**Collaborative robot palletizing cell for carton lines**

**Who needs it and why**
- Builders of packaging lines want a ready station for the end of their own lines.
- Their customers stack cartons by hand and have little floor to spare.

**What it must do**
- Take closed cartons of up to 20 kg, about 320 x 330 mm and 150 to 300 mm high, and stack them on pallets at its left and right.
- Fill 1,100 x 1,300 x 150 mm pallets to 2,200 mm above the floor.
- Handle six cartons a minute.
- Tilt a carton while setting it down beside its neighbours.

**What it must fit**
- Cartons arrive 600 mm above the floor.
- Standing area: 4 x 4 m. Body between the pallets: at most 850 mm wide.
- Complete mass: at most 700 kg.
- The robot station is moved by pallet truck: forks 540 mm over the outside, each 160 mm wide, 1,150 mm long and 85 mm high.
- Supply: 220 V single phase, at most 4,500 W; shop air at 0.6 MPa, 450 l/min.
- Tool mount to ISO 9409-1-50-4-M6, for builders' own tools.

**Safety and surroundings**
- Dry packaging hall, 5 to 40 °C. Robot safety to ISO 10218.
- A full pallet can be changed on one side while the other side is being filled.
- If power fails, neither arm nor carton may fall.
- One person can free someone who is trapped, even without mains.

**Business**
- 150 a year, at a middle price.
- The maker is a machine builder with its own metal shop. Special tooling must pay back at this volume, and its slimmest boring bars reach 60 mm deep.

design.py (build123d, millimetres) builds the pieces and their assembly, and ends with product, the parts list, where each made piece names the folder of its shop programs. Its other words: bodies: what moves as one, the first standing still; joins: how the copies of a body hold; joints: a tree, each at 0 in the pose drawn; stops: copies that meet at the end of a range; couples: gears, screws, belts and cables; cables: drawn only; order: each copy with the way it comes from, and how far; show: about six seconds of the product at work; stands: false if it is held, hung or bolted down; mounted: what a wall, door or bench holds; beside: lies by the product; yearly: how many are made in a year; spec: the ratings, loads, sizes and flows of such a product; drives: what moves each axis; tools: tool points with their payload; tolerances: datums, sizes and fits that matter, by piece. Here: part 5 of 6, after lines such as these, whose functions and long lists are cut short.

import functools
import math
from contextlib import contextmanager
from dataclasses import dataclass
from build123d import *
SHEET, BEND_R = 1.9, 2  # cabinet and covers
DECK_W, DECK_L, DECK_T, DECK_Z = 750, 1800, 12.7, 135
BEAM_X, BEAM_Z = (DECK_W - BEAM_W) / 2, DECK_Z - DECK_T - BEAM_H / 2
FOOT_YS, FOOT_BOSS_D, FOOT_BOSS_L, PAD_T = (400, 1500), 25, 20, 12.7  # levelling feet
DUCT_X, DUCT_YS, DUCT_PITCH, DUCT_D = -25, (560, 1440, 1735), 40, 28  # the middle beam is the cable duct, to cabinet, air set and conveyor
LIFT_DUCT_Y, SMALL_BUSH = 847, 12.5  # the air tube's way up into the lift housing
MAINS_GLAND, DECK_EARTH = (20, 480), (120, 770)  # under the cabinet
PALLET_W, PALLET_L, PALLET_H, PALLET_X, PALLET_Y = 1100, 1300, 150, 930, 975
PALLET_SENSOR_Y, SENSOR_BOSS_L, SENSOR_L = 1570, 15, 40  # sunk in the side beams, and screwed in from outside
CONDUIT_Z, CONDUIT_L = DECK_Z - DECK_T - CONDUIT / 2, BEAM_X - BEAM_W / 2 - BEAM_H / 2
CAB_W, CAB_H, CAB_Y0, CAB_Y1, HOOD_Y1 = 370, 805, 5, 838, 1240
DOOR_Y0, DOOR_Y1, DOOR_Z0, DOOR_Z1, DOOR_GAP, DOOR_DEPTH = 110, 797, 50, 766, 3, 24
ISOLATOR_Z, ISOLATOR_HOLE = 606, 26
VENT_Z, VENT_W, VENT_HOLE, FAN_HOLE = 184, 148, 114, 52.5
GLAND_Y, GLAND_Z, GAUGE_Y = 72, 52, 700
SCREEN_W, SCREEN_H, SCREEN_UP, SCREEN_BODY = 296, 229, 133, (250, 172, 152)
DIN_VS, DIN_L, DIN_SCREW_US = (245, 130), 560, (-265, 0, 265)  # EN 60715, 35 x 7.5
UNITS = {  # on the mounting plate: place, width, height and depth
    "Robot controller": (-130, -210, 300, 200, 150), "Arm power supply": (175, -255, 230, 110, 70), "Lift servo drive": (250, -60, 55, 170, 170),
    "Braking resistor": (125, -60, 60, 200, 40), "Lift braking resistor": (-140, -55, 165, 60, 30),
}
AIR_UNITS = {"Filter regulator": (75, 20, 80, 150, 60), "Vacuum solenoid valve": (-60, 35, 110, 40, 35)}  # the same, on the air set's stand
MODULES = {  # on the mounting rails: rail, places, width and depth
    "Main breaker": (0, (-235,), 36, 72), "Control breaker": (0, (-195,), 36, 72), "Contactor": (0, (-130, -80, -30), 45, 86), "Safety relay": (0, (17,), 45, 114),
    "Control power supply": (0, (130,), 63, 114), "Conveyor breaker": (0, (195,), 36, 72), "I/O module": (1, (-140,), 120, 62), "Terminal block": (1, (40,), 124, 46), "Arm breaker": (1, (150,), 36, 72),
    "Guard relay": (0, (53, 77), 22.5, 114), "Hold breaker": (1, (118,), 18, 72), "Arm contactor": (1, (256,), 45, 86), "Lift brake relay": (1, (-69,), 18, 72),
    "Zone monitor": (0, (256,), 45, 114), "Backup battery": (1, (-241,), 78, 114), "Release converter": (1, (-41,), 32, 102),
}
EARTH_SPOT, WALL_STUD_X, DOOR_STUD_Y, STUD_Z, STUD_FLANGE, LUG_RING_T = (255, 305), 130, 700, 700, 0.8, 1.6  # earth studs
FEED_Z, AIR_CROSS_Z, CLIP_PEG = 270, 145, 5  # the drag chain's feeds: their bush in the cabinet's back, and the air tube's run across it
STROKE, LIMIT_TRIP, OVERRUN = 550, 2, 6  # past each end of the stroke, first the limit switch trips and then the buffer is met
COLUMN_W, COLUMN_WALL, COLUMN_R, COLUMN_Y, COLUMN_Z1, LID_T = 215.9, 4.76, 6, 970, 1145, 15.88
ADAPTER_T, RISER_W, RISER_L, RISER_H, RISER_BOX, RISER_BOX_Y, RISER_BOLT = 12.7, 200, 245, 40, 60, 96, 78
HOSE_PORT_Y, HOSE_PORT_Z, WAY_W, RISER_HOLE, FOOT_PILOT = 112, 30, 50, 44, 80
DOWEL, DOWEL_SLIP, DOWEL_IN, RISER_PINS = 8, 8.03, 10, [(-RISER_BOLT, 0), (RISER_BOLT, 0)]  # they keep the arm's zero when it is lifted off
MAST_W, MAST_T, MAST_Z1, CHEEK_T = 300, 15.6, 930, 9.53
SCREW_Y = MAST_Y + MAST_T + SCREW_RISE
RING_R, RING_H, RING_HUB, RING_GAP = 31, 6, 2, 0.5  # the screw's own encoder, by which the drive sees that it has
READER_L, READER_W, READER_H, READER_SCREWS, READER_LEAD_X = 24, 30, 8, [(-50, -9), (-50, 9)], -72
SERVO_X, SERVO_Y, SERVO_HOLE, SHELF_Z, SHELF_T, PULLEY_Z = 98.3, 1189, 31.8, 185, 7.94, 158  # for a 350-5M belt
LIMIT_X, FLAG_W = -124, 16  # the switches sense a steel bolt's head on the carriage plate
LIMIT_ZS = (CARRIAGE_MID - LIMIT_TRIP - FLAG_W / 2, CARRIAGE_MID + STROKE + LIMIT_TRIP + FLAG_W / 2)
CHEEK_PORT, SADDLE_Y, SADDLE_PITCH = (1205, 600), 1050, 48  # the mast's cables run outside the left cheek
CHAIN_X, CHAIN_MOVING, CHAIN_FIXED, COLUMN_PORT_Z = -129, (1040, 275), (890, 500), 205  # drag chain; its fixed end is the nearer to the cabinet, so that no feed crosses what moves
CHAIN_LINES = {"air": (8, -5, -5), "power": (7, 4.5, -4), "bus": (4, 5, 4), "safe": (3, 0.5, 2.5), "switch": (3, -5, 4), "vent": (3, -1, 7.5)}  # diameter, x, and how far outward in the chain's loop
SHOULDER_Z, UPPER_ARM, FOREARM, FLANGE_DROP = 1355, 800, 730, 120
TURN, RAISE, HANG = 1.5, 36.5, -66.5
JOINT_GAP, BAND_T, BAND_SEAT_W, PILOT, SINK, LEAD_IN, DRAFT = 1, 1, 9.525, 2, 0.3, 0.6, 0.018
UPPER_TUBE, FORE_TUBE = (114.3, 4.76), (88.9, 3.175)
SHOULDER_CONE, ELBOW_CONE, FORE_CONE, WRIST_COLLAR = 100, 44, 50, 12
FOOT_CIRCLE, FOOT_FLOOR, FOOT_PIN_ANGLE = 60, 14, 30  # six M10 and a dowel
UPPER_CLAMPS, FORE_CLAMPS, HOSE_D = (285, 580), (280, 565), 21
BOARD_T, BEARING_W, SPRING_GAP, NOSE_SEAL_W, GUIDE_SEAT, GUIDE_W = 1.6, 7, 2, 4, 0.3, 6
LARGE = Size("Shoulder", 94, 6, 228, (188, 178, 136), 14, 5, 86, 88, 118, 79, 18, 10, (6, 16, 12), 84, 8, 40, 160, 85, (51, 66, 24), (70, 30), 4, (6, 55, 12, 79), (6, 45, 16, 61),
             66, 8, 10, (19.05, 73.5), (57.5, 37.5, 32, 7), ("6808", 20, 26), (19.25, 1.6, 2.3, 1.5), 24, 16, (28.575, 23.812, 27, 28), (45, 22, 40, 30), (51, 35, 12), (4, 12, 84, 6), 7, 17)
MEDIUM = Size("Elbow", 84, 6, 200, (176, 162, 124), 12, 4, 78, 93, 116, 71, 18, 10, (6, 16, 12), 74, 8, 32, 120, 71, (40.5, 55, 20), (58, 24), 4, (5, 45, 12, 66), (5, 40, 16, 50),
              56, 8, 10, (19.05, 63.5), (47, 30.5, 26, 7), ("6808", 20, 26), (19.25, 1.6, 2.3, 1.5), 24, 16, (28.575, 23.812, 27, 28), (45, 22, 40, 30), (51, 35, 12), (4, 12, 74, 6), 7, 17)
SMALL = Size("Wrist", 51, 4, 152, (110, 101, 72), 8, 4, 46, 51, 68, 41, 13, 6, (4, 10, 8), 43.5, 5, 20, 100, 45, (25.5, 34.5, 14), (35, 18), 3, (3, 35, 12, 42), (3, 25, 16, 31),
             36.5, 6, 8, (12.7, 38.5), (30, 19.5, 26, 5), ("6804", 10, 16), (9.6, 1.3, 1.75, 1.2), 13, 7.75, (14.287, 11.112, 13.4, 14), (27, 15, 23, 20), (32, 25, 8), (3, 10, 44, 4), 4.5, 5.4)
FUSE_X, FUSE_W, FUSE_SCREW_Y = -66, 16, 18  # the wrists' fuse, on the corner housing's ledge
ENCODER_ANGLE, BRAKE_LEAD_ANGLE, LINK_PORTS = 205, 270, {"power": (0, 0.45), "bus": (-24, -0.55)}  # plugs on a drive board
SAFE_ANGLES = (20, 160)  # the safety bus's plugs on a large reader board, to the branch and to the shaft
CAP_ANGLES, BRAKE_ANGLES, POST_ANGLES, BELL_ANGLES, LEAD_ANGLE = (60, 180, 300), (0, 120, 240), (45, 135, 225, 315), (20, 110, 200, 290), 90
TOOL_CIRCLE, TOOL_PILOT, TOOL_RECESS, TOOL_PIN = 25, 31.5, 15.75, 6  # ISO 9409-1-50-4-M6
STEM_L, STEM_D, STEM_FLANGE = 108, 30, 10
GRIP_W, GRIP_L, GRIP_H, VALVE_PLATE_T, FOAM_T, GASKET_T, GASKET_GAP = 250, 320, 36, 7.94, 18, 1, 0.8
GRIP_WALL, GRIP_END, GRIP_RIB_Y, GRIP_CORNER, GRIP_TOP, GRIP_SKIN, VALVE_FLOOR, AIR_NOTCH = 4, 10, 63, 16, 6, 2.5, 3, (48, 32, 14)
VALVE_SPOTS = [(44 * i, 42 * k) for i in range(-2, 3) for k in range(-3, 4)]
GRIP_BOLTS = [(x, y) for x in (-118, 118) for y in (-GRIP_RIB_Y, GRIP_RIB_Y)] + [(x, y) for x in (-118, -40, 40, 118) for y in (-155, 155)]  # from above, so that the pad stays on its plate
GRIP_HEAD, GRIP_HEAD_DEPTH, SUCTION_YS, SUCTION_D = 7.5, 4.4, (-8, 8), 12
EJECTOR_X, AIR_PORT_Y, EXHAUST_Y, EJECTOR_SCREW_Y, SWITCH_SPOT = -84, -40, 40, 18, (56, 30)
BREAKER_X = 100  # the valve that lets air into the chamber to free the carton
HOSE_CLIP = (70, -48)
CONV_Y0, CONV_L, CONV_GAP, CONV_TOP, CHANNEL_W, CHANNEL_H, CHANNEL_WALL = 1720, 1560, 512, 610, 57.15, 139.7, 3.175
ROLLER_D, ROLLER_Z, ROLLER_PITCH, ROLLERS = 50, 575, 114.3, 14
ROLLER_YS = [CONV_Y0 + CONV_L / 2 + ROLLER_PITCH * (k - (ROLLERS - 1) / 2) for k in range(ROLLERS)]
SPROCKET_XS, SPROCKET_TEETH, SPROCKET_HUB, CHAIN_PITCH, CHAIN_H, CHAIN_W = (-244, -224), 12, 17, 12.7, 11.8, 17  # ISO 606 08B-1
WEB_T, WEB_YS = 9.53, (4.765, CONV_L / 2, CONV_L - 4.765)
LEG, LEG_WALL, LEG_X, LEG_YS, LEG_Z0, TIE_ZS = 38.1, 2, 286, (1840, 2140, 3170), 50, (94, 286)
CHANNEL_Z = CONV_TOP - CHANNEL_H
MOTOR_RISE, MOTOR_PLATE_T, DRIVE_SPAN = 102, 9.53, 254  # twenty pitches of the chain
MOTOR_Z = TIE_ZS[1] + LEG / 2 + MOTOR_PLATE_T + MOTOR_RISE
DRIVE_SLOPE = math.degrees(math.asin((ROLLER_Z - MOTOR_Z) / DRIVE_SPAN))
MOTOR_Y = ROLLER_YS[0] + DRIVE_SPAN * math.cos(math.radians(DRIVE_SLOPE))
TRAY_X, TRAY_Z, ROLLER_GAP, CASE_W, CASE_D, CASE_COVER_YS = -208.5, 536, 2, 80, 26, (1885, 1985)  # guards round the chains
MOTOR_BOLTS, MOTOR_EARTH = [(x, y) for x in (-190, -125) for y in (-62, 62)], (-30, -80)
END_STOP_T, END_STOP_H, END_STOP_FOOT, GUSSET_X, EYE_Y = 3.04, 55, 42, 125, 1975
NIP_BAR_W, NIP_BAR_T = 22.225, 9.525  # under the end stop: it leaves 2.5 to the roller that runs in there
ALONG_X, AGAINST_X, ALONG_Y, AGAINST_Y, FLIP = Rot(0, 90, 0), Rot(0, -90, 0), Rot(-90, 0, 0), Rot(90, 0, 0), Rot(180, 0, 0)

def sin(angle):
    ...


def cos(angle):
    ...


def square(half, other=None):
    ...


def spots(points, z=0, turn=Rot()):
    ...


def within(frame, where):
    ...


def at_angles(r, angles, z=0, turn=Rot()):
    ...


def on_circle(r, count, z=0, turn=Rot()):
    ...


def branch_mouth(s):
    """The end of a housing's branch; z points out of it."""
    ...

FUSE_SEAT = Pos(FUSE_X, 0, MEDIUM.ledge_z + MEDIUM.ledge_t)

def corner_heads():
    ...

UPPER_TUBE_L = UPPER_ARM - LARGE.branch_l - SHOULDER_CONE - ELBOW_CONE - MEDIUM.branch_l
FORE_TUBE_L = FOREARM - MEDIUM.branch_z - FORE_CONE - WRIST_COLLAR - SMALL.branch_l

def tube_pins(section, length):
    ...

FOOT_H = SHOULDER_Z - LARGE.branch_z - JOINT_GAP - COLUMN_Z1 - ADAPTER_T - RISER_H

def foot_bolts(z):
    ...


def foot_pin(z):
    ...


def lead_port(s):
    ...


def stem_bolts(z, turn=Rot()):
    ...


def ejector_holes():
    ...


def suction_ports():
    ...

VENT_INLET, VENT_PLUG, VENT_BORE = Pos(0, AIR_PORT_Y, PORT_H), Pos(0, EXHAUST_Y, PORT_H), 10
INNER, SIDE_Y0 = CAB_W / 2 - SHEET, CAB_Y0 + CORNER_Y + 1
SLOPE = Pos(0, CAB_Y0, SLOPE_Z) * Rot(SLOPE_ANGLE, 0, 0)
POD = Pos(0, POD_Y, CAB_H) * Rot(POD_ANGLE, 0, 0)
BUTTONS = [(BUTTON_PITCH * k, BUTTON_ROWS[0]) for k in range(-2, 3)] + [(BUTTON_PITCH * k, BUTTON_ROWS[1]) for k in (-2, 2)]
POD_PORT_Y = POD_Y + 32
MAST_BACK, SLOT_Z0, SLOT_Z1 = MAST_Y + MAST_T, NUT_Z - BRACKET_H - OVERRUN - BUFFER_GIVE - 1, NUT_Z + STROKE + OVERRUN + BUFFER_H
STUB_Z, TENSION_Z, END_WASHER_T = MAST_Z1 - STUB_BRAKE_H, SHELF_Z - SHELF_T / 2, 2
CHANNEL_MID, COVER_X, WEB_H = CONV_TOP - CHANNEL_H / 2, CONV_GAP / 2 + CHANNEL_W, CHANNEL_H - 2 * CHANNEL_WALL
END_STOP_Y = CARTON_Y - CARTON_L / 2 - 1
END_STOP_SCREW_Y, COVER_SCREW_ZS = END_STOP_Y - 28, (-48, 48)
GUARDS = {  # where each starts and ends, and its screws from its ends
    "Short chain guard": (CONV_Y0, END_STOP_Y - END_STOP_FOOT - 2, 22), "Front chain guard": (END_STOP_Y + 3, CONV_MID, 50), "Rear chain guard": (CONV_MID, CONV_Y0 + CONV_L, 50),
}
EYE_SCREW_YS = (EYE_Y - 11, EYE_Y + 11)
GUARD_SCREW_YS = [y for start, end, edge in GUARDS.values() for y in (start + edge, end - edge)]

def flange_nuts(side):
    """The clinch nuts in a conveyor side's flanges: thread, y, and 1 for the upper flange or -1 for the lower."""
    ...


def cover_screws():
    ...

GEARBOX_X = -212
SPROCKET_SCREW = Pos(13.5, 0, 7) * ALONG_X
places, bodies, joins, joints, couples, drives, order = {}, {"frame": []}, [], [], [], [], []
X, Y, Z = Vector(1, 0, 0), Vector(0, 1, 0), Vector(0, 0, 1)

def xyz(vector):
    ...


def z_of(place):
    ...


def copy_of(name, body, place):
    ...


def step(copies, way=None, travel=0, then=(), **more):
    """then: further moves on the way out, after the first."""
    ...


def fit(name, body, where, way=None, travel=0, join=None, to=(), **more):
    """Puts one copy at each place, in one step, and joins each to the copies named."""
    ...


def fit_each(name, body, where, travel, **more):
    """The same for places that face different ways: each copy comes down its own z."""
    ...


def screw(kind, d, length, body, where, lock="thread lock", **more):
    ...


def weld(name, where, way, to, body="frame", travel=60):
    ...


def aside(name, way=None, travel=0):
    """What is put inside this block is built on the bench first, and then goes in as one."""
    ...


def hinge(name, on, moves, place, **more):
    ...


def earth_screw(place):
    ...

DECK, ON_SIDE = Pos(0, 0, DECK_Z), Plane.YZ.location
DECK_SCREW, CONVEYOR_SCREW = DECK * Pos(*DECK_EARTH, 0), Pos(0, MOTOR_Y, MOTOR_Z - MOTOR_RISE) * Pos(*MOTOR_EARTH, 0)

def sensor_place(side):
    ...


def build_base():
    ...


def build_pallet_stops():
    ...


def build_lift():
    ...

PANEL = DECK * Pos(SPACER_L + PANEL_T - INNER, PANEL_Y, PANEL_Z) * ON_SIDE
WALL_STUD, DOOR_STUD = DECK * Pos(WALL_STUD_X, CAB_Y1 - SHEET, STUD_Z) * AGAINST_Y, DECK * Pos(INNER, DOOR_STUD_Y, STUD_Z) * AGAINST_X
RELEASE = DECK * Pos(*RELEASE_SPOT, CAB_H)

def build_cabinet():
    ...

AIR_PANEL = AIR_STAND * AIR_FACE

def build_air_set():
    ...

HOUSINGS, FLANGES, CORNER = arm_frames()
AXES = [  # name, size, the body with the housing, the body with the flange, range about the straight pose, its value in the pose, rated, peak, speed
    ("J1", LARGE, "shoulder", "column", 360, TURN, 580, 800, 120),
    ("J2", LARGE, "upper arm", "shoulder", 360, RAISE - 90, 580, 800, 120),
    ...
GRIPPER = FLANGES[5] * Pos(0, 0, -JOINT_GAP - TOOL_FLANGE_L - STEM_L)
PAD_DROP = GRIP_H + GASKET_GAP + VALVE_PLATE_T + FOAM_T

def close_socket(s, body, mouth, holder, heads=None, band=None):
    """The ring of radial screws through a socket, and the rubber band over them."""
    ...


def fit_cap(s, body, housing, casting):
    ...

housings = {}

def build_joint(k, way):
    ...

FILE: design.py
def build_link(name, body, root, tip, cones, tube, section, tube_l, cone_l):
    """Bonded in a jig that holds both spigots in line; the pins keep their screws' holes clocked to each other."""
    start = root * Pos(0, 0, cone_l)
    with aside(name, z_of(root), 40):
        first = fit(cones[0], body, root)
        pipe = fit(tube, body, start, z_of(root), 60, "glue", first)
        fit(cones[1], body, tip, z_of(root), 60, "glue", pipe)
        fit_each("Link pin", body, [start * pin * Pos(0, 0, -10.1) for pin in tube_pins(section, tube_l)], 15, join="press", to=pipe)
    return pipe


UPPER_ROOT, FORE_ROOT = HOUSINGS[1] * branch_mouth(LARGE), CORNER * FLIP
CLAMPS = [("Upper arm", "upper arm", UPPER_TUBE, UPPER_ROOT * Pos(0, 0, x - LARGE.branch_l) * Rot(0, 0, 88)) for x in UPPER_CLAMPS] + [
    ("Forearm", "forearm", FORE_TUBE, FORE_ROOT * Pos(0, 0, x - MEDIUM.branch_z) * Rot(0, 0, -115)) for x in FORE_CLAMPS]
RISER = Pos(0, COLUMN_Y, COLUMN_Z1 + ADAPTER_T)
HOSE_PORT = RISER * Pos(RISER_W / 2, HOSE_PORT_Y, HOSE_PORT_Z) * ALONG_X


def build_arm():
    mouths = [h * branch_mouth(a[1]) for h, a in zip(HOUSINGS, AXES)]
    fit("Adapter plate", "column", RISER * Pos(0, 0, -ADAPTER_T), Z, 30)
    riser = fit("Riser block", "column", RISER, Z, 30)
    screw("Cap", 12, 70, "column", within(RISER, spots(square(RISER_BOLT), RISER_H)))
    fit("Hose fitting", "column", HOSE_PORT, X, 20)
    top = FLANGES[0] * Pos(0, 0, -JOINT_GAP)
    fit("Foot dowel", "column", within(RISER, foot_pin(RISER_H - DOWEL_IN)), Z, 30, "press", riser)
    foot = fit("Arm foot", "column", top, Z, 30)
    screw("Cap", 10, 30, "column", within(top, foot_bolts(FOOT_FLOOR - FOOT_H)))
    build_joint(0, Z)
    close_socket(LARGE, "column", top, foot)
    build_joint(1, z_of(mouths[0]))
    close_socket(LARGE, "shoulder", mouths[0], housings[0])
    tubes = {"Upper arm": build_link("upper arm", "upper arm", UPPER_ROOT, mouths[2], ("Shoulder cone", "Elbow cone"), "Upper arm tube", UPPER_TUBE, UPPER_TUBE_L, SHOULDER_CONE)}
    close_socket(LARGE, "upper arm", UPPER_ROOT, housings[1])
    build_joint(2, z_of(UPPER_ROOT))
    close_socket(MEDIUM, "upper arm", mouths[2], housings[2])
    with aside("corner", -z_of(HOUSINGS[2]), 40):
        corner = fit("Corner housing", "forearm", CORNER)
        fit("Wrist fuse holder", "forearm", CORNER * FUSE_SEAT, CORNER.x_axis.direction, 30, then=[z_of(CORNER) * 120])
        screw("Cap", 4, 12, "forearm", [CORNER * FUSE_SEAT * Pos(0, FUSE_SCREW_Y, 3)])
    close_socket(MEDIUM, "forearm", CORNER * branch_mouth(MEDIUM), corner)
    tubes["Forearm"] = build_link("forearm", "forearm", FORE_ROOT, mouths[3], ("Forearm cone", "Wrist collar"), "Forearm tube", FORE_TUBE, FORE_TUBE_L, FORE_CONE)
    close_socket(MEDIUM, "forearm", FORE_ROOT, corner, corner_heads(), "Corner seal band")
    for k in (3, 4, 5):
        build_joint(k, -z_of(mouths[k]))
        close_socket(SMALL, AXES[k][2], mouths[k], housings[k])
    nose = FLANGES[5] * Pos(0, 0, -JOINT_GAP)
    flange = fit("Tool flange", "tool", nose, -Z, 30)
    close_socket(SMALL, "tool", nose, flange)
    for k, (_, s, case, *_) in enumerate(AXES):
        fit_cap(s, case, HOUSINGS[k], housings[k])
    fit_cap(MEDIUM, "forearm", CORNER, corner)
    for link, body, _, place in CLAMPS:
        band = fit(f"{link} hose clamp", body, place, join="clamp", to=tubes[link], in_place="opened")
        fit(f"{link} hose holder", body, place, place.x_axis.direction, 80, "clamp", band)
    return flange


VENT_SEAT = GRIPPER * Pos(BREAKER_X, 0, -GRIP_TOP - GASKET_GAP)


def build_gripper(flange):
    face, plate = GRIPPER * Pos(0, 0, STEM_L), GRIPPER * Pos(0, 0, FOAM_T - PAD_DROP)
    fit("Tool dowel", "tool", face * at_angles(TOOL_CIRCLE, [90], -8)[0], -Z, 20, "press", flange)
    fit("Gripper stem", "tool", face, -Z, 30)
    screw("Cap", 6, 20, "tool", within(face, on_circle(TOOL_CIRCLE, 4, -STEM_FLANGE, FLIP)))
    with aside("vacuum body", -Z, 30):
        fit("Vacuum body", "tool", GRIPPER)
        fit("Ejector gasket", "tool", GRIPPER * Pos(EJECTOR_X, 0, -GRIP_TOP), -Z, 60)
        seat = GRIPPER * Pos(EJECTOR_X, 0, -GRIP_TOP - GASKET_GAP)
        ejector = fit("Vacuum ejector", "tool", seat, -Z, 60)
        fit("Suction strainer", "tool", within(seat, suction_ports()), -Z, 20, "press", ejector)
        screw("Button", 4, 16, "tool", within(GRIPPER * Pos(EJECTOR_X, 0, 0), ejector_holes()), "nylon patch")
        fit("Ejector gasket", "tool", GRIPPER * Pos(BREAKER_X, 0, -GRIP_TOP), -Z, 60)
        vent = fit("Vent valve", "tool", VENT_SEAT, -Z, 60)
        screw("Button", 4, 16, "tool", within(GRIPPER * Pos(BREAKER_X, 0, 0), ejector_holes()), "nylon patch")
        fit("Suction strainer", "tool", VENT_SEAT * VENT_INLET, Z, 20, "press", vent)
        fit("Air elbow", "tool", GRIPPER * Pos(EJECTOR_X, AIR_PORT_Y, 3), Z, 20)
        fit("Vacuum switch", "tool", GRIPPER * Pos(*SWITCH_SPOT, 0), Z, 20)
        fit("Gripper hose clip", "tool", GRIPPER * Pos(*HOSE_CLIP, 0), Z, 20)
        fit("Bonded seal M4", "tool", GRIPPER * Pos(*HOSE_CLIP, -GRIP_TOP) * FLIP, -Z, 40)
        screw("Button", 4, 16, "tool", [GRIPPER * Pos(*HOSE_CLIP, -GRIP_TOP - 1) * FLIP], "nylon patch")
    fit("Bonded seal M6", "tool", within(GRIPPER, stem_bolts(-GRIP_TOP, FLIP)), -Z, 40)
    screw("Cap", 6, 16, "tool", within(GRIPPER, stem_bolts(-GRIP_TOP - 1, FLIP)))
    fit("Gripper gasket", "tool", GRIPPER * Pos(0, 0, -GRIP_H - GASKET_T), -Z, 20)
    with aside("valve plate", -Z, 20):
        guide = fit("Valve plate", "tool", plate)
        fit("Check valve", "tool", within(plate, spots(VALVE_SPOTS, 0, FLIP)), -Z, 15, "glue", guide)
        foam = fit("Foam suction pad", "tool", GRIPPER * Pos(0, 0, -PAD_DROP), -Z, 20, "glue", guide)
    for side in (-1, 1):
        screw("Cap", 4, 40, "tool", within(GRIPPER, spots([(x, y) for x, y in GRIP_BOLTS if side * y > 0], -GRIP_HEAD_DEPTH)), "nylon patch", then=[Z * 8, GRIPPER.y_axis.direction * side * 250])
    return foam


def build_conveyor():
    sides = ((-1, "Left conveyor side"), (1, "Right conveyor side"))
    across = lambda y, z, x=LEG / 2 - LEG_X: Pos(x, y, z) * ALONG_X
    with aside("conveyor", Y, 200):
        spine = fit("Spine tie", "frame", Pos(0, LEG_YS[0] + LEG / 2, TIE_ZS[0]) * ALONG_Y)
        low = [weld("Cross tie", across(y, TIE_ZS[0]), way, spine) for y, way in ((LEG_YS[0], -Y), (LEG_YS[2], Y))]
        legs = [[weld("Conveyor leg", Pos(side * LEG_X, y, LEG_Z0), side * X, tie) for side, _ in sides] for y, tie in zip(LEG_YS[::2], low)]
        high = [weld("Cross tie", across(y, TIE_ZS[1]), Z, pair, travel=220) for y, pair in zip(LEG_YS[::2], legs)]
        shorts, rails = [], []
        for k, (side, name) in enumerate(sides):
            tie = weld("Side tie", Pos(side * LEG_X, LEG_YS[0] + LEG / 2, TIE_ZS[1]) * ALONG_Y, Y, legs[0][k])
            shorts.append(weld("Short leg", Pos(side * LEG_X, LEG_YS[1], TIE_ZS[1] - LEG / 2), Y, tie))
            rails.append(weld(name, Pos(side * CONV_GAP / 2, CONV_Y0, CHANNEL_MID) * Rot(0, 90 - 90 * side, 0), Z, [legs[0][k], legs[1][k], shorts[k]]))
            for d, y, flange in flange_nuts(side):
                nut = Pos(side * LEG_X, y, CHANNEL_MID) * Rot(90 + 90 * flange, 0, 0) * Pos(0, 0, -WEB_H / 2)
                fit(f"Clinch nut M{d}", "frame", nut, z_of(nut), 10, "press", rails[k], then=[side * X * 60])
            weld("Side web", [Pos(side * CONV_GAP / 2, CONV_Y0 + y, CHANNEL_MID) * Rot(0, 0, 90 - 90 * side) for y in WEB_YS], side * X, rails[k])
            for y, pair in zip(LEG_YS[::2], legs):
                weld("Foot pad", Pos(side * LEG_X, y, LEG_Z0 - PAD_T), -Z, pair[k])
        middle = weld("Cross tie", across(LEG_YS[1], TIE_ZS[1]), -Z, shorts)
        weld("Rail tie", [across(y, CHANNEL_Z + 30, -CONV_GAP / 2) for y in (CONV_Y0 + 22, CONV_Y0 + CONV_L - 22)], Z, rails, travel=140)
        weld("Motor plate", Pos(0, MOTOR_Y, TIE_ZS[1] + LEG / 2), Z, [high[0], middle])
        weld("Chain case", Location(Plane((CASE_D - CONV_GAP / 2, MOTOR_Y, MOTOR_Z), x_dir=(0, -cos(DRIVE_SLOPE), sin(DRIVE_SLOPE)), z_dir=-X)), X, rails[0])
        for name in ("Front chain tray", "Rear chain tray"):
            weld(name, Pos(), Z, rails[0], travel=100)
        feet = [(side * LEG_X, y) for side, _ in sides for y in LEG_YS[::2]]
        for k, foot in enumerate(feet):
            with aside(f"foot {k + 1}", -Z, 60):
                fit("Conveyor foot", "frame", Pos(*foot, 0))
                fit("Nut M12", "frame", Pos(*foot, LEG_Z0 - PAD_T - 10.8), Z, 60)
        shaft_at = Pos(GEARBOX_X, MOTOR_Y, MOTOR_Z) * ALONG_X
        motor = [copy_of("Conveyor gearmotor", "frame", Pos(0, MOTOR_Y, MOTOR_Z)), copy_of("Gearmotor shaft", "conveyor drive", shaft_at)]
        step(motor, X, 80, [Z * 320])
        hub = Pos(SPROCKET_XS[0], MOTOR_Y, MOTOR_Z) * ALONG_X
        wheel = fit("Motor sprocket", "conveyor drive", hub, -X, 100)
        fit("Set screw M4x5 with thread lock", "conveyor drive", hub * SPROCKET_SCREW, -Z, 23, then=[-X * 100])
        screw("Cap", 8, 20, "frame", within(Pos(0, MOTOR_Y, MOTOR_Z + 12 - MOTOR_RISE), spots(MOTOR_BOLTS)))
        earth_screw(CONVEYOR_SCREW)
        hinge("conveyor", "frame", "conveyor drive", shaft_at * Pos(0, 0, 15))
        drives.append({"joint": "conveyor", "by": motor, "rated": 22, "peak": 40, "speed": 450})
        rollers = []
        for k, y in enumerate(ROLLER_YS):
            place = Pos(0, y, ROLLER_Z) * ALONG_X
            rollers.append(copy_of("Roller", f"roller {k + 1}", place))
            step([copy_of("Roller axle", "frame", place), rollers[-1]], Z, 80)
            hinge(f"roller {k + 1}", "frame", f"roller {k + 1}", place)
        screw("Cap", 8, 16, "frame", [Pos(side * (CONV_GAP / 2 + CHANNEL_WALL), y, ROLLER_Z) * Rot(0, side * 90, 0) for side, _ in sides for y in ROLLER_YS])
        for k, y in enumerate(ROLLER_YS):
            back = (MOTOR_Y - y, MOTOR_Z - ROLLER_Z) if k == 0 else (-1, 0)
            place = Pos(SPROCKET_XS[k % 2], y, ROLLER_Z) * ON_SIDE * Rot(0, 0, math.degrees(math.atan2(back[1], back[0])))
            chain = fit("Roller chain" if k else "Drive chain", "frame", place, in_place="wound")
            couples.append({"follows": f"roller {k + 1}", "drive": f"roller {k}" if k else "conveyor", "between": [rollers[k], rollers[k - 1] if k else wheel], "belt": chain})
        fit("Chain case cover", "frame", Pos(0, 0, CHANNEL_Z), -X, 80)
        screw("Cap", 4, 8, "frame", spots([(-LEG_X, y) for y in CASE_COVER_YS], CHANNEL_Z - SHEET, FLIP))
        for side, _ in sides:
            cover = Pos(side * COVER_X, CONV_Y0 + CONV_L / 2, CHANNEL_MID) * Rot(0, 90 - 90 * side, 0) * ON_SIDE
            fit("Side cover", "frame", cover, side * X, 20)
            screw("Button", 4, 10, "frame", within(cover, spots(cover_screws(), SHEET)))
        for name, (start, *_) in GUARDS.items():
            fit(name, "frame", Pos(-LEG_X, start, CONV_TOP), Z, 50)
        screw("Button", 4, 8, "frame", spots([(-LEG_X, y) for y in GUARD_SCREW_YS], CONV_TOP + SHEET))
        stop_at = Pos(0, END_STOP_Y, CONV_TOP)
        with aside("end stop", Z, 50):
            stop = fit("End stop", "frame", stop_at)
            weld("Nip bar", stop_at * Pos(TRAY_X + 1, -NIP_BAR_W / 2, -NIP_BAR_T / 2) * ON_SIDE, -Z, stop)
            weld("Stop gusset", [stop_at * Pos(x - END_STOP_T / 2, 0, 0) * ON_SIDE for x in (-GUSSET_X, GUSSET_X)], -Y, stop)
            for side, _ in sides:
                weld("Stop ear", stop_at * Pos(side * (COVER_X + SHEET + 0.5 + END_STOP_T / 2) - END_STOP_T / 2, 0, 0) * ON_SIDE, side * X, stop)
        screw("Button", 6, 12, "frame", spots([(side * LEG_X, END_STOP_SCREW_Y) for side, _ in sides], CONV_TOP + END_STOP_T))
        fit("Carton sensor", "frame", Pos(LEG_X, EYE_Y, CONV_TOP), Z, 20)
        screw("Button", 4, 20, "frame", spots([(LEG_X, y) for y in EYE_SCREW_YS], CONV_TOP + 13), "nylon patch")


build_base()
stops = build_lift() + build_cabinet()
build_air_set()
tool_flange = build_arm()
pad = build_gripper(tool_flange)
build_pallet_stops()
build_conveyor()
fit("Pallet", "frame", Pos(PALLET_X, PALLET_Y, 0), X, 100)
fit("Carton", "tool", GRIPPER * Pos(0, 0, -PAD_DROP), Y, 1400)


# ---------------------------------------------------------------- cables
WORLD, JACKET, POWER, BUS, AIR, EARTH, SAFETY = Pos(), "black rubber", "#d8621c plastic", "#6a3c9c plastic", "#3c8cd8 plastic", "#9cb81e plastic", "#e8c820 plastic"


def wire(d, finish, *runs):
    """Each run is a body, a frame and corners in it; the corners are rounded to a little over three diameters."""
    corners = [(body, (frame * Pos(*point)).position) for body, frame, points in runs for point in points]
    ways = [(b - a).normalized() for (_, a), (_, b) in zip(corners, corners[1:])]
    through = []
    for (body, p), before, after in zip(corners, ways[:1] + ways, ways + ways[-1:]):
        cut = 3.1 * d * math.tan(math.acos(min(1, before.dot(after))) / 2)
        through += [[body, xyz(p - before * cut), xyz(before)], [body, xyz(p + after * cut), xyz(after)]] if cut > 0.5 else [[body, xyz(p), xyz(after)]]
    return {"d": d, "finish": finish, "through": through}


def hanging(d, finish, *points):
    """A free curve: each point is a body, a place and, where something holds it, a direction."""
    at = [Vector(*point[1]) for point in points]
    ways = [Vector(*point[2]) if len(point) > 2 else (at[min(k + 1, len(at) - 1)] - at[max(k - 1, 0)]).normalized() for k, point in enumerate(points)]
    return {"d": d, "finish": finish, "through": [[point[0], xyz(p), xyz(way)] for point, p, way in zip(points, at, ways)]}


def polar(angle, points, aside=0):
    return [(r * cos(angle) - aside * sin(angle), r * sin(angle) + aside * cos(angle), z) for r, z in points]


def plug_z(s):
    return s.board_z + BOARD_T + 7


def gap_r(s):
    """The middle of the room between motor casing and housing."""
    return (s.casing_r + s.bore) / 2


def by_branch(k, core, d):
    """From a drive board's plug, down beside the motor and out through the branch."""
    (_, s, case, *_), (angle, side) = AXES[k], LINK_PORTS[core]
    z = max(s.branch_z, s.ledge_z + s.ledge_t + d)
    return case, HOUSINGS[k], polar(angle, [(s.plug_r, plug_z(s)), (gap_r(s), plug_z(s))]) + [(gap_r(s), side * s.cable, z), (s.branch_l + 6, side * s.cable, s.branch_z + 1)]


def by_shaft(k, core):
    """From a drive board's plug, down the hollow shaft and out of the output flange."""
    (_, s, case, out, *_), (angle, _) = AXES[k], LINK_PORTS[core]
    off = 0.45 * s.cable
    return [(case, HOUSINGS[k], polar(180 - 2 * angle, [(s.plug_r - 8, plug_z(s)), (off, plug_z(s)), (off, s.brake_z)])), (out, HOUSINGS[k], polar(180 - 2 * angle, [(off, s.race_z)]))]


def back(*runs):
    return [(body, frame, points[::-1]) for body, frame, points in runs[::-1]]


def joint_leads(k):
    _, s, case, *_ = AXES[k]
    h, r, top, port = HOUSINGS[k], gap_r(s), plug_z(s) - 3, lead_port(s).position.Z
    coil, reader, clear = s.brake_z + s.brake[1] / 4, s.reader_z + BOARD_T + 2, s.board_r + 4
    core = 0.44 * s.stator[3]
    trefoil = [(0.58 * core * cos(a), 0.58 * core * sin(a)) for a in (90, 210, 330)]
    return [*[wire(core, POWER, (case, h, polar(LEAD_ANGLE, [(s.stator[0] - 2.5, port + v), (r - v, port + v), (r - v, top - v)], u) + polar(LEAD_ANGLE, [(s.plug_r, top - v)], side * s.phase_pitch))) for (u, v), side in zip(trefoil, (0, -1, 1))],
            wire(1.6, "red plastic", (case, h, polar(BRAKE_LEAD_ANGLE, [(s.brake[0], coil), (clear, coil), (clear, top), (s.board_r - 4, top)]))),
            wire(1.4, "grey plastic", (case, h, polar(ENCODER_ANGLE, [(s.board_r - 1.5, reader), (clear, reader), (clear, top), (s.board_r - 4, top)])))]


def arm_links(core, finish, large, small):
    """Power or bus, from each drive board to the next; the power passes the fuse where its section drops."""
    side, fuse, wrist = LINK_PORTS[core][1] * MEDIUM.cable, FUSE_X + FUSE_W / 2, back(by_branch(3, core, small))
    corner = lambda *points: ("forearm", CORNER, [(x, side, z) for x, z in points])
    links = [wire(large, finish, by_branch(0, core, large), *back(*by_shaft(1, core))), wire(large, finish, by_branch(1, core, large), *back(by_branch(2, core, large)))]
    if core == "power":
        low = FUSE_SEAT.position.Z + 8
        links += [wire(large, finish, *by_shaft(2, core), corner((0, MEDIUM.branch_z), (fuse, MEDIUM.branch_z))), wire(small, finish, corner((fuse, low), (0, low), (0, -FORE_CONE)), *wrist)]
    else:
        links += [wire(small, finish, *by_shaft(2, core), corner((0, MEDIUM.branch_z), (0, -FORE_CONE)), *wrist)]
    return links + [wire(small, finish, *by_shaft(k, core), *back(by_branch(k + 1, core, small))) for k in (3, 4)]

def safe_port(k, shaft):
    """From a plug of a large reader board, down the hollow shaft or out through the branch."""
    _, s, case, out, *_ = AXES[k]
    h, z = HOUSINGS[k], s.reader_z + BOARD_T + 2.5
    if shaft:
        return [(case, h, polar(SAFE_ANGLES[1], [(s.board_r - 6.5, z), (8.5, z), (8.5, s.brake_z)])), (out, h, polar(SAFE_ANGLES[1], [(8.5, s.race_z)]))]
    low = max(s.branch_z, s.ledge_z + s.ledge_t + 7)
    return [(case, h, polar(SAFE_ANGLES[0], [(s.board_r - 1.5, z), (gap_r(s), z), (gap_r(s), low)]) + [(s.branch_l + 6, 8, s.branch_z - 3)])]


def terminal(name, u, end, k=0):
    """A place on the upper (1) or lower (-1) edge of a unit on the mounting plate."""
    if name in MODULES:
        return MODULES[name][1][k] + u, DIN_VS[MODULES[name][0]] + 42 * end
    return UNITS[name][0] + u, UNITS[name][1] + end * UNITS[name][3] / 2


def on_plate(w, start, *turns):
    """A run at w above the mounting plate that goes to each turn, up or down and across by turns."""
    points = [start]
    for k, turn in enumerate(turns):
        points.append((turn, points[-1][1]) if k % 2 else (points[-1][0], turn))
    return [(u, v, w) for u, v in points]


def jumper(d, finish, w, start, end, *lanes):
    return wire(d, finish, ("frame", PANEL, on_plate(w, start, *lanes, *end)))


def lead_out(d, finish, w, start, lane, u, *points, more=()):
    """From a terminal along a lane, forward off the plate, and on through the machine."""
    run = on_plate(w, start, lane, u)
    return wire(d, finish, ("frame", PANEL, run + [(u, lane, 190 + w)]), ("frame", WORLD, points), *more)


def to_duct(x, y, rear):
    """Down through the deck, and along the middle beam."""
    return [(DUCT_X + x, DUCT_YS[0] + y, DECK_Z + 70), (DUCT_X + x, DUCT_YS[0] + y, rear[0][2])] + rear


def over_loop(feed, onward, x=0, out=0):
    """Joins a line that rises in the chain's fixed strand to one that comes down in its moving strand."""
    apex = ["frame", [CHAIN_X + x, CHAIN_FIXED[0] + CHAIN_R, CHAIN_TOP + out], xyz(Y)]
    return {**feed, "through": feed["through"] + [apex] + onward["through"]}


def up_chain(line, z):
    """The line's way from that height up through the strain relief in the fixed end."""
    _, x, out = CHAIN_LINES[line]
    return [(CHAIN_X + x, CHAIN_FIXED[0] - out, height) for height in (z, CHAIN_TOP - CHAIN_R)]


def down_chain(line, finish, feed, top, *more):
    """On from the feed: down through the strain relief in the moving end, through the bush and up the column."""
    (d, x, out), (y, z) = CHAIN_LINES[line], CHAIN_MOVING
    inward = [(CHAIN_X + x, y + out, z), (CHAIN_X + x, y + out, COLUMN_PORT_Z + x), (-45 - x, y + out, COLUMN_PORT_Z + x)]
    return over_loop(feed, wire(d, finish, ("column", WORLD, inward + top), *more), x, out)


def to_arm(line, finish, w, start, lane, u, top, *more):
    d, x, out = CHAIN_LINES[line]
    y, z = CAB_Y1 - 42 - x, DECK_Z + FEED_Z + out
    return down_chain(line, finish, lead_out(d, finish, w, start, lane, u, (70, y, z), (CHAIN_X + x, y, z), *up_chain(line, z)), top, *more)


def from_valve(u, x, y, z):
    """From the solenoid valve's underside down into the middle beam."""
    (valve_u, v, _, h, _), hole = AIR_UNITS["Vacuum solenoid valve"], (DUCT_X + x, DUCT_YS[1] - DUCT_PITCH / 2 + y)
    port = (AIR_PANEL * Pos(valve_u + u, v - h / 2, 18)).position
    return [xyz(port), (port.X, port.Y, DECK_Z + 70), (*hole, DECK_Z + 70), (*hole, z)]


def air_to_gripper():
    """Up from the duct, across the cabinet's back in two clips, and into the chain from below."""
    (d, x, _), z = CHAIN_LINES["air"], DECK_Z + AIR_CROSS_Z
    clipped = [(DUCT_X, LIFT_DUCT_Y, 58), (DUCT_X, LIFT_DUCT_Y, z), (CHAIN_X + x, LIFT_DUCT_Y, z)]
    return down_chain("air", AIR, wire(d, AIR, ("frame", WORLD, from_valve(-30, 4, 0, 58) + clipped + up_chain("air", z + 70))), to_hose(-14, 27))


def to_mast(d, finish, w, start, lane, aside, up, x, *ends):
    """Through the window, outside the mast's cheek under the saddle, and in behind the mast as far as x."""
    y, z, outside = CHEEK_PORT[0] - aside, CHEEK_PORT[1] + up, aside - MAST_W / 2 - 20
    return lead_out(d, finish, w, start, lane, REAR_U - 110, (90, CAB_Y1 - 42 + aside, z), (aside - 88, CAB_Y1 - 42 + aside, z), (outside, CAB_Y1 + 36 + aside, z), (outside, y, z), (x, y, z), *ends)


def to_servo(x, y, plug_x, plug_z):
    """Down to the shelf, across it under the nut's lowest place, and up to a plug of the servo."""
    z = SHELF_Z + SHELF_T + 5
    return x, (x, y, z), (plug_x, y, z), (plug_x, y, plug_z), (plug_x, SERVO_Y + 11, plug_z)


def to_hose(x, z):
    y, base = COLUMN_Y + HOSE_PORT_Y, RISER.position.Z
    return [(x, COLUMN_Y + 70, base - 200), (x, COLUMN_Y + 70, base), (x, y, base + z), (RISER_W / 2 + 20, y, base + z)]


def in_holder(k):
    _, body, tube, place = CLAMPS[k]
    return [(body, (place * Pos(tube[0] / 2 + 26, 0, z)).position, z_of(place)) for z in (-15, 15)]


TOP_LANE, MID_LANE, LOW_LANE, FRONT_U, REAR_U = 305, 187.5, 58, -296, 300
CHAIN_TOP, CHAIN_R = 634, (CHAIN_MOVING[0] - CHAIN_FIXED[0]) / 2
HUB, IO, CONTROLLER, DRIVE, SUPPLY = "Terminal block", "I/O module", "Robot controller", "Lift servo drive", "Arm power supply"
ISOLATOR_BACK, BUTTON_BACKS = (CAB_Y0 + SHEET + 58, DECK_Z + ISOLATOR_Z), [(DECK * SLOPE * Pos(x, y, z)).position for x, y in BUTTONS for z in (-44.5, -80)]
HOSE_END, AIR_ELBOW = GRIPPER * Pos(*HOSE_CLIP, 26), GRIPPER * Pos(EJECTOR_X, AIR_PORT_Y, 11)
FLOOR_RUN = [(-20, 2300), (-135, 2880), (-80, 4000), (280, 4470), (770, 4480), (1290, 4390)]
SERVO_PLUG_Z, DISC_Y = SHELF_Z + SHELF_T + 109, DUCT_YS[2]
READER_Z, RELEASE_BACK = SHELF_Z - READER_H / 2, [xyz((RELEASE * Pos(x, 0, z)).position) for x, z in ((150, -66), (0, -66), (0, -46))]


def floor_supply(d, x, rise):
    """In from the floor at the rear of the middle beam, and up through the deck."""
    floor = [(u + x, v - 1.7 * x, d / 2) for u, v in FLOOR_RUN[::-1]] + [(x, DECK_L + 150, d / 2)]
    return "frame", WORLD, floor + [(x, DECK_L + 20, 44), (x, rise[1] + 200, 44), (*rise, 44), (*rise, DECK_Z + 70)]


def lug_at(stud, x, y):
    """A place beside an earth stud, in the plane of its lug."""
    return xyz((stud * Pos(x, y, STUD_FLANGE + LUG_RING_T)).position)


def to_conveyor(x, y, z, *points):
    """Along the duct, up through the yellow disc, and over to the conveyor's front leg."""
    return to_duct(x, y, [(DUCT_X + x, DISC_Y + y, z), (DUCT_X + x, DISC_Y + y, DECK_Z + 32), (120, DISC_Y + 30 + y / 2, DECK_Z + 8), *points])


# Rails:  220 V 21 A   floor cable 3 x 4 mm2 > isolator > main breaker (C25) > contactors 1 and 2 > arm supply, lift drive, and
#                      conveyor breaker > contactor 3 > conveyor motor (3 x 1.5 mm2); isolator > control breaker (C6) > control supply.
#                      The lift drive's chopper feeds its own 50 ohm resistor: 555 J a descent, 73 W mean.
#                      Earth goes to a stud on the mounting plate, and from there to studs on cabinet and door and screws in deck and conveyor.
#         48 V 40 A    arm supply > arm breaker (C40) > arm contactor > chopper with 1.5 ohm (1940 W at 54 V), and 2 x 4 mm2 PTFE through drag chain, column and
#                      hollow shafts > boards of J1 to J3 (45 A each) > 15 A fuse in the corner housing > 2 x AWG 16 ETFE > boards of J4 to J6 (10 A each).
#         hold 48 V    arm supply > hold breaker (C2) > safety relay > terminal block > two cores of the bus cable > each board's logic, gate supply and brake coil, 1.4 A in all.
#                      The bridges can't feed this rail. Each board holds its 24 V brake open from it at half duty.
#         release 48 V terminal block (24 V) > brake release button > release converter (2 A, with a diode) > the hold rail at the terminal block.
#         24 V 10 A    control supply > backup battery > terminal block > controller, I/O module, zone monitor, safety and guard relays, screen and fan;
#                      through the safety relay > contactor coils, the lift drive's safe-torque-off inputs, and the lift brake relay > servo's and screw's brakes.
#         air 0.5 MPa  floor hose > filter regulator and solenoid valve, outside the cabinet > 8 mm tube in duct, drag chain and outer hose > ejector.
# J1 to J6: each motor (orange), brake (red) and encoder pair (grey) is on the drive board of its own joint; the CAN bus (violet) runs from the controller from board to board.
# The wrists' boards have soldered pigtails, whose keyed plugs lie in the housings' branches.
# Lift: motor (orange), its encoder, the screw's encoder and both limit switches (grey) go to the lift drive, which switches the brake relay. It stops at once on a limit switch,
# and trips and closes both brakes when the two encoders differ by 1 mm of lift: with a broken belt the column falls about 20 mm.
# Buttons, pressure and vacuum switches, pallet and carton sensors are inputs of the I/O module; solenoid valve, vent valve and contactor 3 are its outputs.
# The vent valve is shut without power; at set-down it opens for 0.3 s.
# Each side's light curtain or gate switch goes by its guard socket to a guard relay of its own, and on to the zone monitor. That reads J1 to J3 from their reader boards by the safety bus (yellow).
# A broken guard stops the station only if the arm is on that side or moves toward it; the side stays barred until its blue button in the upper row is pressed.
# The stop button's two channels go to the safety relay, in series with the zone monitor. Its instant contacts tell controller and lift drive to brake on a ramp, and drop contactor 3.
# After 1 s its delayed contacts drop contactors 1 and 2, the arm contactor, the hold rail, safe torque off and the lift's brakes, which close at a standstill.
# The latching valve keeps the vacuum on. The relay closes again only on the blue reset button, through the three contactors' mirror contacts.
# To free someone: while the release button is held, its break contacts keep the safety relay open and its make contact feeds the hold rail alone, from the battery if the mains is off.
# The one axis that is picked on the screen opens its brake and shorts its motor, so that it is pushed by hand and only creeps under its load.
cables = [
    wire(12, JACKET, floor_supply(12, 10, MAINS_GLAND), ("frame", WORLD, [(130, 380, 260), (130, 150, 300), (130, 150, 690), (15, 150, ISOLATOR_BACK[1] - 20), (15, ISOLATOR_BACK[0], ISOLATOR_BACK[1] - 20)])),
    wire(10, JACKET, floor_supply(10, -14, (DUCT_X, DUCT_YS[1] + DUCT_PITCH / 2)), ("frame", AIR_PANEL, [(-20, 35, 130), (160, 35, 130), (160, 35, 30), (115, 35, 30)])),
    lead_out(5, JACKET, 20, terminal("Main breaker", -8, 1), TOP_LANE, -280, (0, 110, ISOLATOR_BACK[1] + 20), (0, ISOLATOR_BACK[0], ISOLATOR_BACK[1] + 20)),
    wire(4, EARTH, ("frame", PANEL * Pos(*EARTH_SPOT, 0), [(0, 6, 2.4), (0, 24, 2.4), (0, 24, 130)]), ("frame", PANEL, [(-300, TOP_LANE, 140)]), ("frame", WORLD, [(-20, 110, ISOLATOR_BACK[1] + 5), (-20, ISOLATOR_BACK[0], ISOLATOR_BACK[1] + 5)])),
    wire(4, EARTH, ("frame", PANEL * Pos(*EARTH_SPOT, 0), [(6, 0, 2.4), (26, 0, 2.4), (60, 0, 40)]), ("frame", WORLD, [lug_at(WALL_STUD, -200, 0), lug_at(WALL_STUD, -6, 0)])),
    wire(4, EARTH, ("frame", WORLD, [lug_at(WALL_STUD, 0, -6), lug_at(WALL_STUD, 0, 2.4 - STUD_Z), lug_at(DECK_SCREW, 0, 6)])),
    wire(4, EARTH, ("frame", WORLD, [lug_at(DECK_SCREW, 0, -6), lug_at(DECK_SCREW, 0, -40), (60, DUCT_YS[0] - 14, DECK_Z + 70)]
                    + to_conveyor(6, 6 - DUCT_PITCH / 2, 105, (LEG_X - 70, LEG_YS[0] - 40, DECK_Z + 8), (LEG_X - 70, LEG_YS[0] - 40, 335), lug_at(CONVEYOR_SCREW, 40, 0), lug_at(CONVEYOR_SCREW, 6, 0)))),
    hanging(4, EARTH, ("frame", lug_at(WALL_STUD, 0, 6), Z), ("frame", (WALL_STUD_X - 10, CAB_Y1 - 40, DECK_Z + STUD_Z + 40)), ("frame", (WALL_STUD_X - 20, DOOR_Y1 - 50, DECK_Z + STUD_Z - 40)),
            ("door", (INNER - 30, DOOR_STUD_Y + 10, DECK_Z + STUD_Z - 70)), ("door", lug_at(DOOR_STUD, -6, 0), Z)),
    jumper(4, JACKET, 32, terminal("Main breaker", 8, 1), terminal("Control breaker", 0, 1), TOP_LANE),
    jumper(4, JACKET, 12, terminal("Main breaker", 0, -1), terminal("Contactor", -12, -1), MID_LANE),
    jumper(4, JACKET, 20, terminal("Contactor", 0, 1), terminal("Contactor", 0, 1, 1), TOP_LANE),
    jumper(4, JACKET, 12, terminal("Contactor", -12, -1, 1), terminal(SUPPLY, 30, 1), MID_LANE),
    jumper(4, JACKET, 20, terminal("Contactor", 0, -1, 1), terminal(DRIVE, -22, 1), MID_LANE),
    jumper(4, JACKET, 28, terminal("Control breaker", 0, -1), terminal("Control power supply", -20, -1), MID_LANE),
    jumper(4, JACKET, 52, terminal("Contactor", 12, -1, 1), terminal("Conveyor breaker", 0, 1), MID_LANE, 228, TOP_LANE),
    jumper(4, JACKET, 36, terminal("Conveyor breaker", 0, -1), terminal("Contactor", -12, -1, 2), MID_LANE),
    jumper(7, POWER, 40, terminal(SUPPLY, 100, 1), terminal("Arm breaker", 0, -1), -172, 196, LOW_LANE),
    jumper(3, "blue plastic", 62, terminal("Control power supply", 20, -1), terminal("Backup battery", 10, 1), MID_LANE + 5),
    jumper(3, "blue plastic", 8, terminal("Backup battery", 20, -1), terminal(HUB, 50, -1), LOW_LANE + 19),
    jumper(3, "blue plastic", 8, terminal(HUB, 50, 1), terminal("Zone monitor", -12, -1), MID_LANE + 5),
    jumper(3, "blue plastic", 66, terminal(HUB, 40, 1), terminal("Release converter", -8, 1), MID_LANE),
    jumper(2, POWER, 34, terminal("Release converter", 0, -1), terminal(HUB, -24, -1), LOW_LANE + 18),
    lead_out(5, SAFETY, 56, terminal("Release converter", 8, 1), MID_LANE + 4, 5, *RELEASE_BACK),
    lead_out(3, SAFETY, 50, terminal("Safety relay", -16, 1), TOP_LANE, -60, *[(x, y + 6, z) for x, y, z in RELEASE_BACK]),
    jumper(5, JACKET, 22, terminal(DRIVE, 20, 1), terminal("Lift braking resistor", 60, 1), LOW_LANE - 4),
    jumper(3, "blue plastic", 26, terminal(HUB, -50, 1), terminal(IO, 50, 1), MID_LANE - 6),
    jumper(3, "blue plastic", 14, terminal(HUB, 30, 1), terminal("Safety relay", 0, -1), MID_LANE + 6),
    jumper(3, "blue plastic", 12, terminal(HUB, -55, -1), terminal(CONTROLLER, 90, 1), LOW_LANE + 15),
    *[jumper(3, SAFETY, 30 + 12 * k, terminal("Safety relay", -5, 1), terminal("Contactor", 14, 1, k), TOP_LANE + 8) for k in (0, 1)],
    jumper(3, "grey plastic", 42, terminal(IO, 35, 1), terminal("Contactor", 12, -1, 2), MID_LANE - 6),
    jumper(4, BUS, 12, terminal(IO, -50, -1), terminal(CONTROLLER, -130, 1), LOW_LANE),
    jumper(4, BUS, 40, terminal(CONTROLLER, 105, 1), terminal(DRIVE, 0, 1), LOW_LANE + 15),
    jumper(7, POWER, 46, terminal("Arm breaker", 0, 1), terminal("Arm contactor", 0, 1), MID_LANE + 7),
    jumper(5, POWER, 28, terminal("Arm contactor", -10, -1), terminal("Braking resistor", 0, 1), LOW_LANE + 8),
    jumper(2, POWER, 20, terminal("Arm breaker", -10, -1), terminal("Hold breaker", 0, -1), LOW_LANE + 18),
    jumper(2, POWER, 44, terminal("Hold breaker", 0, 1), terminal("Safety relay", 8, -1), MID_LANE),
    jumper(2, POWER, 24, terminal("Safety relay", 4, -1), terminal(HUB, -2, 1), MID_LANE),
    jumper(3, BUS, 24, terminal(CONTROLLER, 130, 1), terminal(HUB, -20, -1), LOW_LANE),
    jumper(3, SAFETY, 54, terminal("Safety relay", -8, -1), terminal("Arm contactor", 14, 1), MID_LANE),
    jumper(3, SAFETY, 58, terminal("Safety relay", 0, -1), terminal(DRIVE, -22, 1), MID_LANE + 5),
    jumper(3, SAFETY, 40, terminal("Safety relay", -8, -1), terminal("Lift brake relay", 0, 1), MID_LANE + 5),
    jumper(3, SAFETY, 34, terminal("Safety relay", -4, -1), terminal(IO, 55, 1), MID_LANE),
    jumper(3, SAFETY, 70, terminal("Safety relay", -18, -1), terminal(CONTROLLER, 15, 1), MID_LANE - 4, -291, LOW_LANE - 20),
    jumper(3, SAFETY, 30, terminal("Safety relay", 16, -1), terminal("Contactor", 0, -1, 2), MID_LANE + 5),
    jumper(3, SAFETY, 20, terminal("Safety relay", 16, 1), terminal("Zone monitor", -16, 1), TOP_LANE),
    jumper(3, BUS, 38, terminal("Zone monitor", 0, -1), terminal(IO, 28, 1), MID_LANE + 3),
    *[jumper(3, SAFETY, 28 + 6 * k, terminal("Guard relay", -5, 1, k), terminal("Zone monitor", -8 + 8 * k, 1), TOP_LANE) for k in (0, 1)],
    *[jumper(3, "blue plastic", 18 + 5 * k, terminal(HUB, -10 + 24 * k, 1), terminal("Guard relay", 0, -1, k), MID_LANE) for k in (0, 1)],
    jumper(3, "grey plastic", 48, terminal(DRIVE, 10, 1), terminal("Lift brake relay", 4, -1), LOW_LANE - 10),
    *[lead_out(5, SAFETY, 62 + 6 * k, terminal("Guard relay", 5, 1, k), TOP_LANE + 14, -240 - 10 * k, (110, GLAND_Y + 30, 700), (110, GLAND_Y + 30, 300), (110, GLAND_Y, DECK_Z + GLAND_Z), (side * (CAB_W / 2 - 10), GLAND_Y, DECK_Z + GLAND_Z))
      for k, side in enumerate((-1, 1))],
    lead_out(3, "grey plastic", 20, terminal(IO, 0, -1), LOW_LANE, 20, *to_duct(-7, DUCT_PITCH / 2 - 4, from_valve(0, -7, -5, 80)[::-1])),
    wire(8, AIR, ("frame", AIR_PANEL, [(35, 35, 22), (-5, 35, 22)])),
    wire(4, AIR, ("frame", WORLD, [(0, GAUGE_Y, DECK_Z + CAB_H - 24), (0, GAUGE_Y, 800), (70, GAUGE_Y - 100, 400), *to_duct(-6, DUCT_PITCH / 2 + 4, from_valve(30, -6, 6, 96)[::-1])])),
    lead_out(3, "grey plastic", 34, terminal(IO, 50, -1), LOW_LANE + 10, -70, (6, GAUGE_Y + 4, 820), (6, GAUGE_Y + 4, DECK_Z + CAB_H - 24)),
    lead_out(4, "blue plastic", 20, terminal(HUB, -40, -1), LOW_LANE - 10, FRONT_U, (45, 80, DECK_Z + VENT_Z + 90), (45, CAB_Y0 + 15, DECK_Z + VENT_Z + 90), (45, CAB_Y0 + 15, DECK_Z + VENT_Z + 60)),
    lead_out(6, JACKET, 60, terminal(CONTROLLER, -110, 1), 0, -280, (70, 200, 880), (0, POD_PORT_Y + 6, DECK_Z + CAB_H - 40), (0, POD_PORT_Y + 6, DECK_Z + CAB_H + 6), xyz((DECK * POD * Pos(0, SCREEN_BODY[2] - SCREEN_BODY[1] / 2, -24)).position)),
    *[lead_out(4, "grey plastic", 10 + 4 * k, terminal(IO, -50 + 11 * k, 1), MID_LANE - 2, FRONT_U, xyz(BUTTON_BACKS[2 * k + 1]), xyz(BUTTON_BACKS[2 * k])) for k in (0, 1, 2)],
    *[lead_out(4, "grey plastic", 48 + 5 * k, terminal("Zone monitor", 6 * k - 20, 1), TOP_LANE + 3, -262, xyz(BUTTON_BACKS[2 * k + 1]), xyz(BUTTON_BACKS[2 * k])) for k in (5, 6)],
    *[lead_out(4, SAFETY, 32 + 6 * k, terminal("Safety relay", 5, 1), TOP_LANE + 8, -270, xyz(BUTTON_BACKS[2 * k + 1]), xyz(BUTTON_BACKS[2 * k])) for k in (3, 4)],
    *[lead_out(4, "grey plastic", 26 + 6 * side, terminal(IO, 20 + 6 * side, -1), LOW_LANE, -20, *to_duct(7 * side, -DUCT_PITCH / 2 - 8, [(DUCT_X + 7 * side, PALLET_SENSOR_Y - 80, BEAM_Z + 16), (7 * side, PALLET_SENSOR_Y, CONDUIT_Z), xyz((sensor_place(side) * Pos(0, 0, SENSOR_BOSS_L - SENSOR_L - 12)).position)])) for side in (-1, 1)],
    lead_out(8, JACKET, 50, terminal("Contactor", 0, 1, 2), TOP_LANE + 22, 70, *to_conveyor(6, DUCT_PITCH / 2 + 5, 70, (LEG_X - 50, LEG_YS[0] - 30, DECK_Z + 8), (LEG_X - 50, LEG_YS[0] - 30, 240), (100, MOTOR_Y + 60, 180), (20, MOTOR_Y + 135, 200), (20, MOTOR_Y + 135, MOTOR_Z - 60), (GEARBOX_X + 165, MOTOR_Y + 135, MOTOR_Z), (GEARBOX_X + 165, MOTOR_Y + 85, MOTOR_Z))),
    lead_out(6, JACKET, 40, terminal(IO, 38, -1), LOW_LANE - 14, 0, *to_conveyor(-7, -DUCT_PITCH / 2 + 4, 90, (LEG_X - 10, LEG_YS[0] - 50, DECK_Z + 8), (LEG_X + 10, LEG_YS[0] - 45, 290), (COVER_X + 14, LEG_YS[0] - 10, 420), (COVER_X + 14, EYE_Y - 60, CONV_TOP + 7), (LEG_X + 40, EYE_Y, CONV_TOP + 7), (LEG_X + 12, EYE_Y, CONV_TOP + 7))),
    to_mast(7, POWER, 110, terminal(DRIVE, 12, 1), 70, -2, -6.5, *to_servo(-100, 1229, SERVO_X - 45, SERVO_PLUG_Z)),
    to_mast(6, "grey plastic", 100, terminal(DRIVE, 4, 1), 60, -2, 1, *to_servo(-90, 1221, SERVO_X - 53, SERVO_PLUG_Z + 52)),
    *[to_mast(4, "grey plastic", 88 + 5 * k, terminal(DRIVE, -4 - 6 * k, 1), 52, 4.5, up, LIMIT_X, (LIMIT_X, CHEEK_PORT[0] - 4.5, z), (LIMIT_X, MAST_BACK + 12, z)) for k, (up, z) in enumerate(zip((-4, 1), LIMIT_ZS))],
    to_mast(3, "grey plastic", 82, terminal(DRIVE, -16, 1), 46, 0.3, 8, READER_LEAD_X, (READER_LEAD_X, SCREW_Y, SHELF_Z + 60), (READER_LEAD_X, SCREW_Y, READER_Z), (-RING_R - RING_GAP - READER_L, SCREW_Y, READER_Z)),
    to_mast(3, "red plastic", 51, terminal("Lift brake relay", -4, -1), LOW_LANE - 10, -3.5, 6.5, -80, (-80, SCREW_Y, STUB_Z + 16), (-33, SCREW_Y, STUB_Z + 16)),
    to_mast(3, "red plastic", 55, terminal("Lift brake relay", -4, -1), LOW_LANE - 10, 4, 5.5, *to_servo(-110, 1214, SERVO_X - 48, SERVO_PLUG_Z - 7)),
    over_loop(wire(24, JACKET, ("frame", WORLD, [(CHAIN_X, *CHAIN_FIXED), (CHAIN_X, CHAIN_FIXED[0], CHAIN_TOP - CHAIN_R)])), {"through": [["column", [CHAIN_X, *CHAIN_MOVING], xyz(-Z)]]}),
    to_arm("power", POWER, 46, terminal("Arm contactor", 10, -1), LOW_LANE, 218, [(-3, COLUMN_Y, 500)], *back(*by_shaft(0, "power"))),
    to_arm("bus", BUS, 30, terminal(HUB, 0, -1), LOW_LANE, 80, [(-2, COLUMN_Y - 5, 520)], *back(*by_shaft(0, "bus"))),
    to_arm("safe", SAFETY, 44, terminal("Zone monitor", 14, -1), MID_LANE + 5, REAR_U, [(-8, COLUMN_Y + 3, 540)], *back(*safe_port(0, True))),
    air_to_gripper(),
    to_arm("switch", "grey plastic", 12, terminal(IO, 8, -1), LOW_LANE + 4, 170, to_hose(-4, 33)),
    to_arm("vent", "grey plastic", 16, terminal(IO, -8, -1), LOW_LANE + 4, 160, to_hose(2, 29)),
    *[wire(3, SAFETY, *safe_port(k, False), *back(*safe_port(k + 1, k == 0))) for k in (0, 1)],
    *arm_links("power", POWER, LARGE.cable, SMALL.cable), *arm_links("bus", BUS, 4, 3), *[lead for k in range(6) for lead in joint_leads(k)],
    hanging(HOSE_D, JACKET, ("column", (HOSE_PORT * Pos(0, 0, 8)).position, X), ("column", (HOSE_PORT * Pos(0, 0, 40)).position, X), ("column", (215, 1060, 1160)), ("column", (272, 1030, 1070)),
            ("shoulder", (290, 920, 985)), ("shoulder", (290, 750, 950)), ("shoulder", (260, 595, 1000)), ("shoulder", (235, 535, 1135)), ("upper arm", (215, 625, 1285)), ("upper arm", (205, 795, 1405)),
            *in_holder(0), *in_holder(1), ("upper arm", (140, 1530, 1900)), ("upper arm", (65, 1625, 1985)), ("forearm", (-15, 1735, 1965)), ("forearm", (-45, 1775, 1790)), *in_holder(2), *in_holder(3),
            ("forearm", (-115, 1955, 1245)), ("wrist 1", (-215, 1975, 1150)), ("wrist 1", (-280, 1990, 1065)), ("wrist 1", (-260, 2015, 990)), ("tool", (-150, 2055, 958)),
            *[("tool", (HOSE_END * Pos(x, 0, 0)).position, X) for x in (11, -20)]),
    wire(8, JACKET, ("tool", HOSE_END, [(0, 0, 0), (-60, 0, 0)]), ("tool", AIR_ELBOW, [(45, 0, 0), (4, 0, 0)])),
    wire(3, JACKET, ("tool", HOSE_END, [(0, 6, 0), (-32, 6, 0), (-32, 40, 0)]), ("tool", GRIPPER * Pos(*SWITCH_SPOT, 0), [(0, 0, 26), (0, 0, 12)])),
    wire(3, JACKET, ("tool", HOSE_END, [(0, 6, -4), (-30, 6, -4), (-30, 32, -4)]), ("tool", VENT_SEAT * VENT_PLUG, [(0, 0, 16), (0, 0, -6)])),
]

def reach_for(x, y, z, lift=0):
    """Joint values that bring the gripper, plumb, to that place."""
    side = HOUSINGS[0].inverse() * GRIPPER
    bearing, ahead = math.atan2(y - COLUMN_Y, x), math.sqrt(x**2 + (y - COLUMN_Y) ** 2 - side.position.X**2)
    turn = math.degrees(bearing - math.atan2(ahead, side.position.X))
    out, up = ahead - (SMALL.branch_z + JOINT_GAP + SMALL.branch_l), z + FLANGE_DROP + STEM_L - SHOULDER_Z - lift
    bend = -math.degrees(math.acos((out**2 + up**2 - UPPER_ARM**2 - FOREARM**2) / (2 * UPPER_ARM * FOREARM)))
    rise = math.degrees(math.atan2(up, out) - math.atan2(FOREARM * sin(bend), UPPER_ARM + FOREARM * cos(bend)))
    values = {"lift": lift, "J1": turn - TURN, "J2": rise - RAISE, "J3": bend - HANG + RAISE, "J4": rise + bend - HANG}
    return {joint: round(value, 2) for joint, value in values.items()}


PICK = GRIPPER.position
SET_DOWN = (PALLET_X + 200, PALLET_Y - 300, PICK.Z - ROLLER_Z - ROLLER_D / 2 + PALLET_H + 2)
over_pallet = reach_for(*SET_DOWN[:2], 1500, STROKE)
square_up = {"J6": round(-over_pallet["J1"] - 90, 2)}
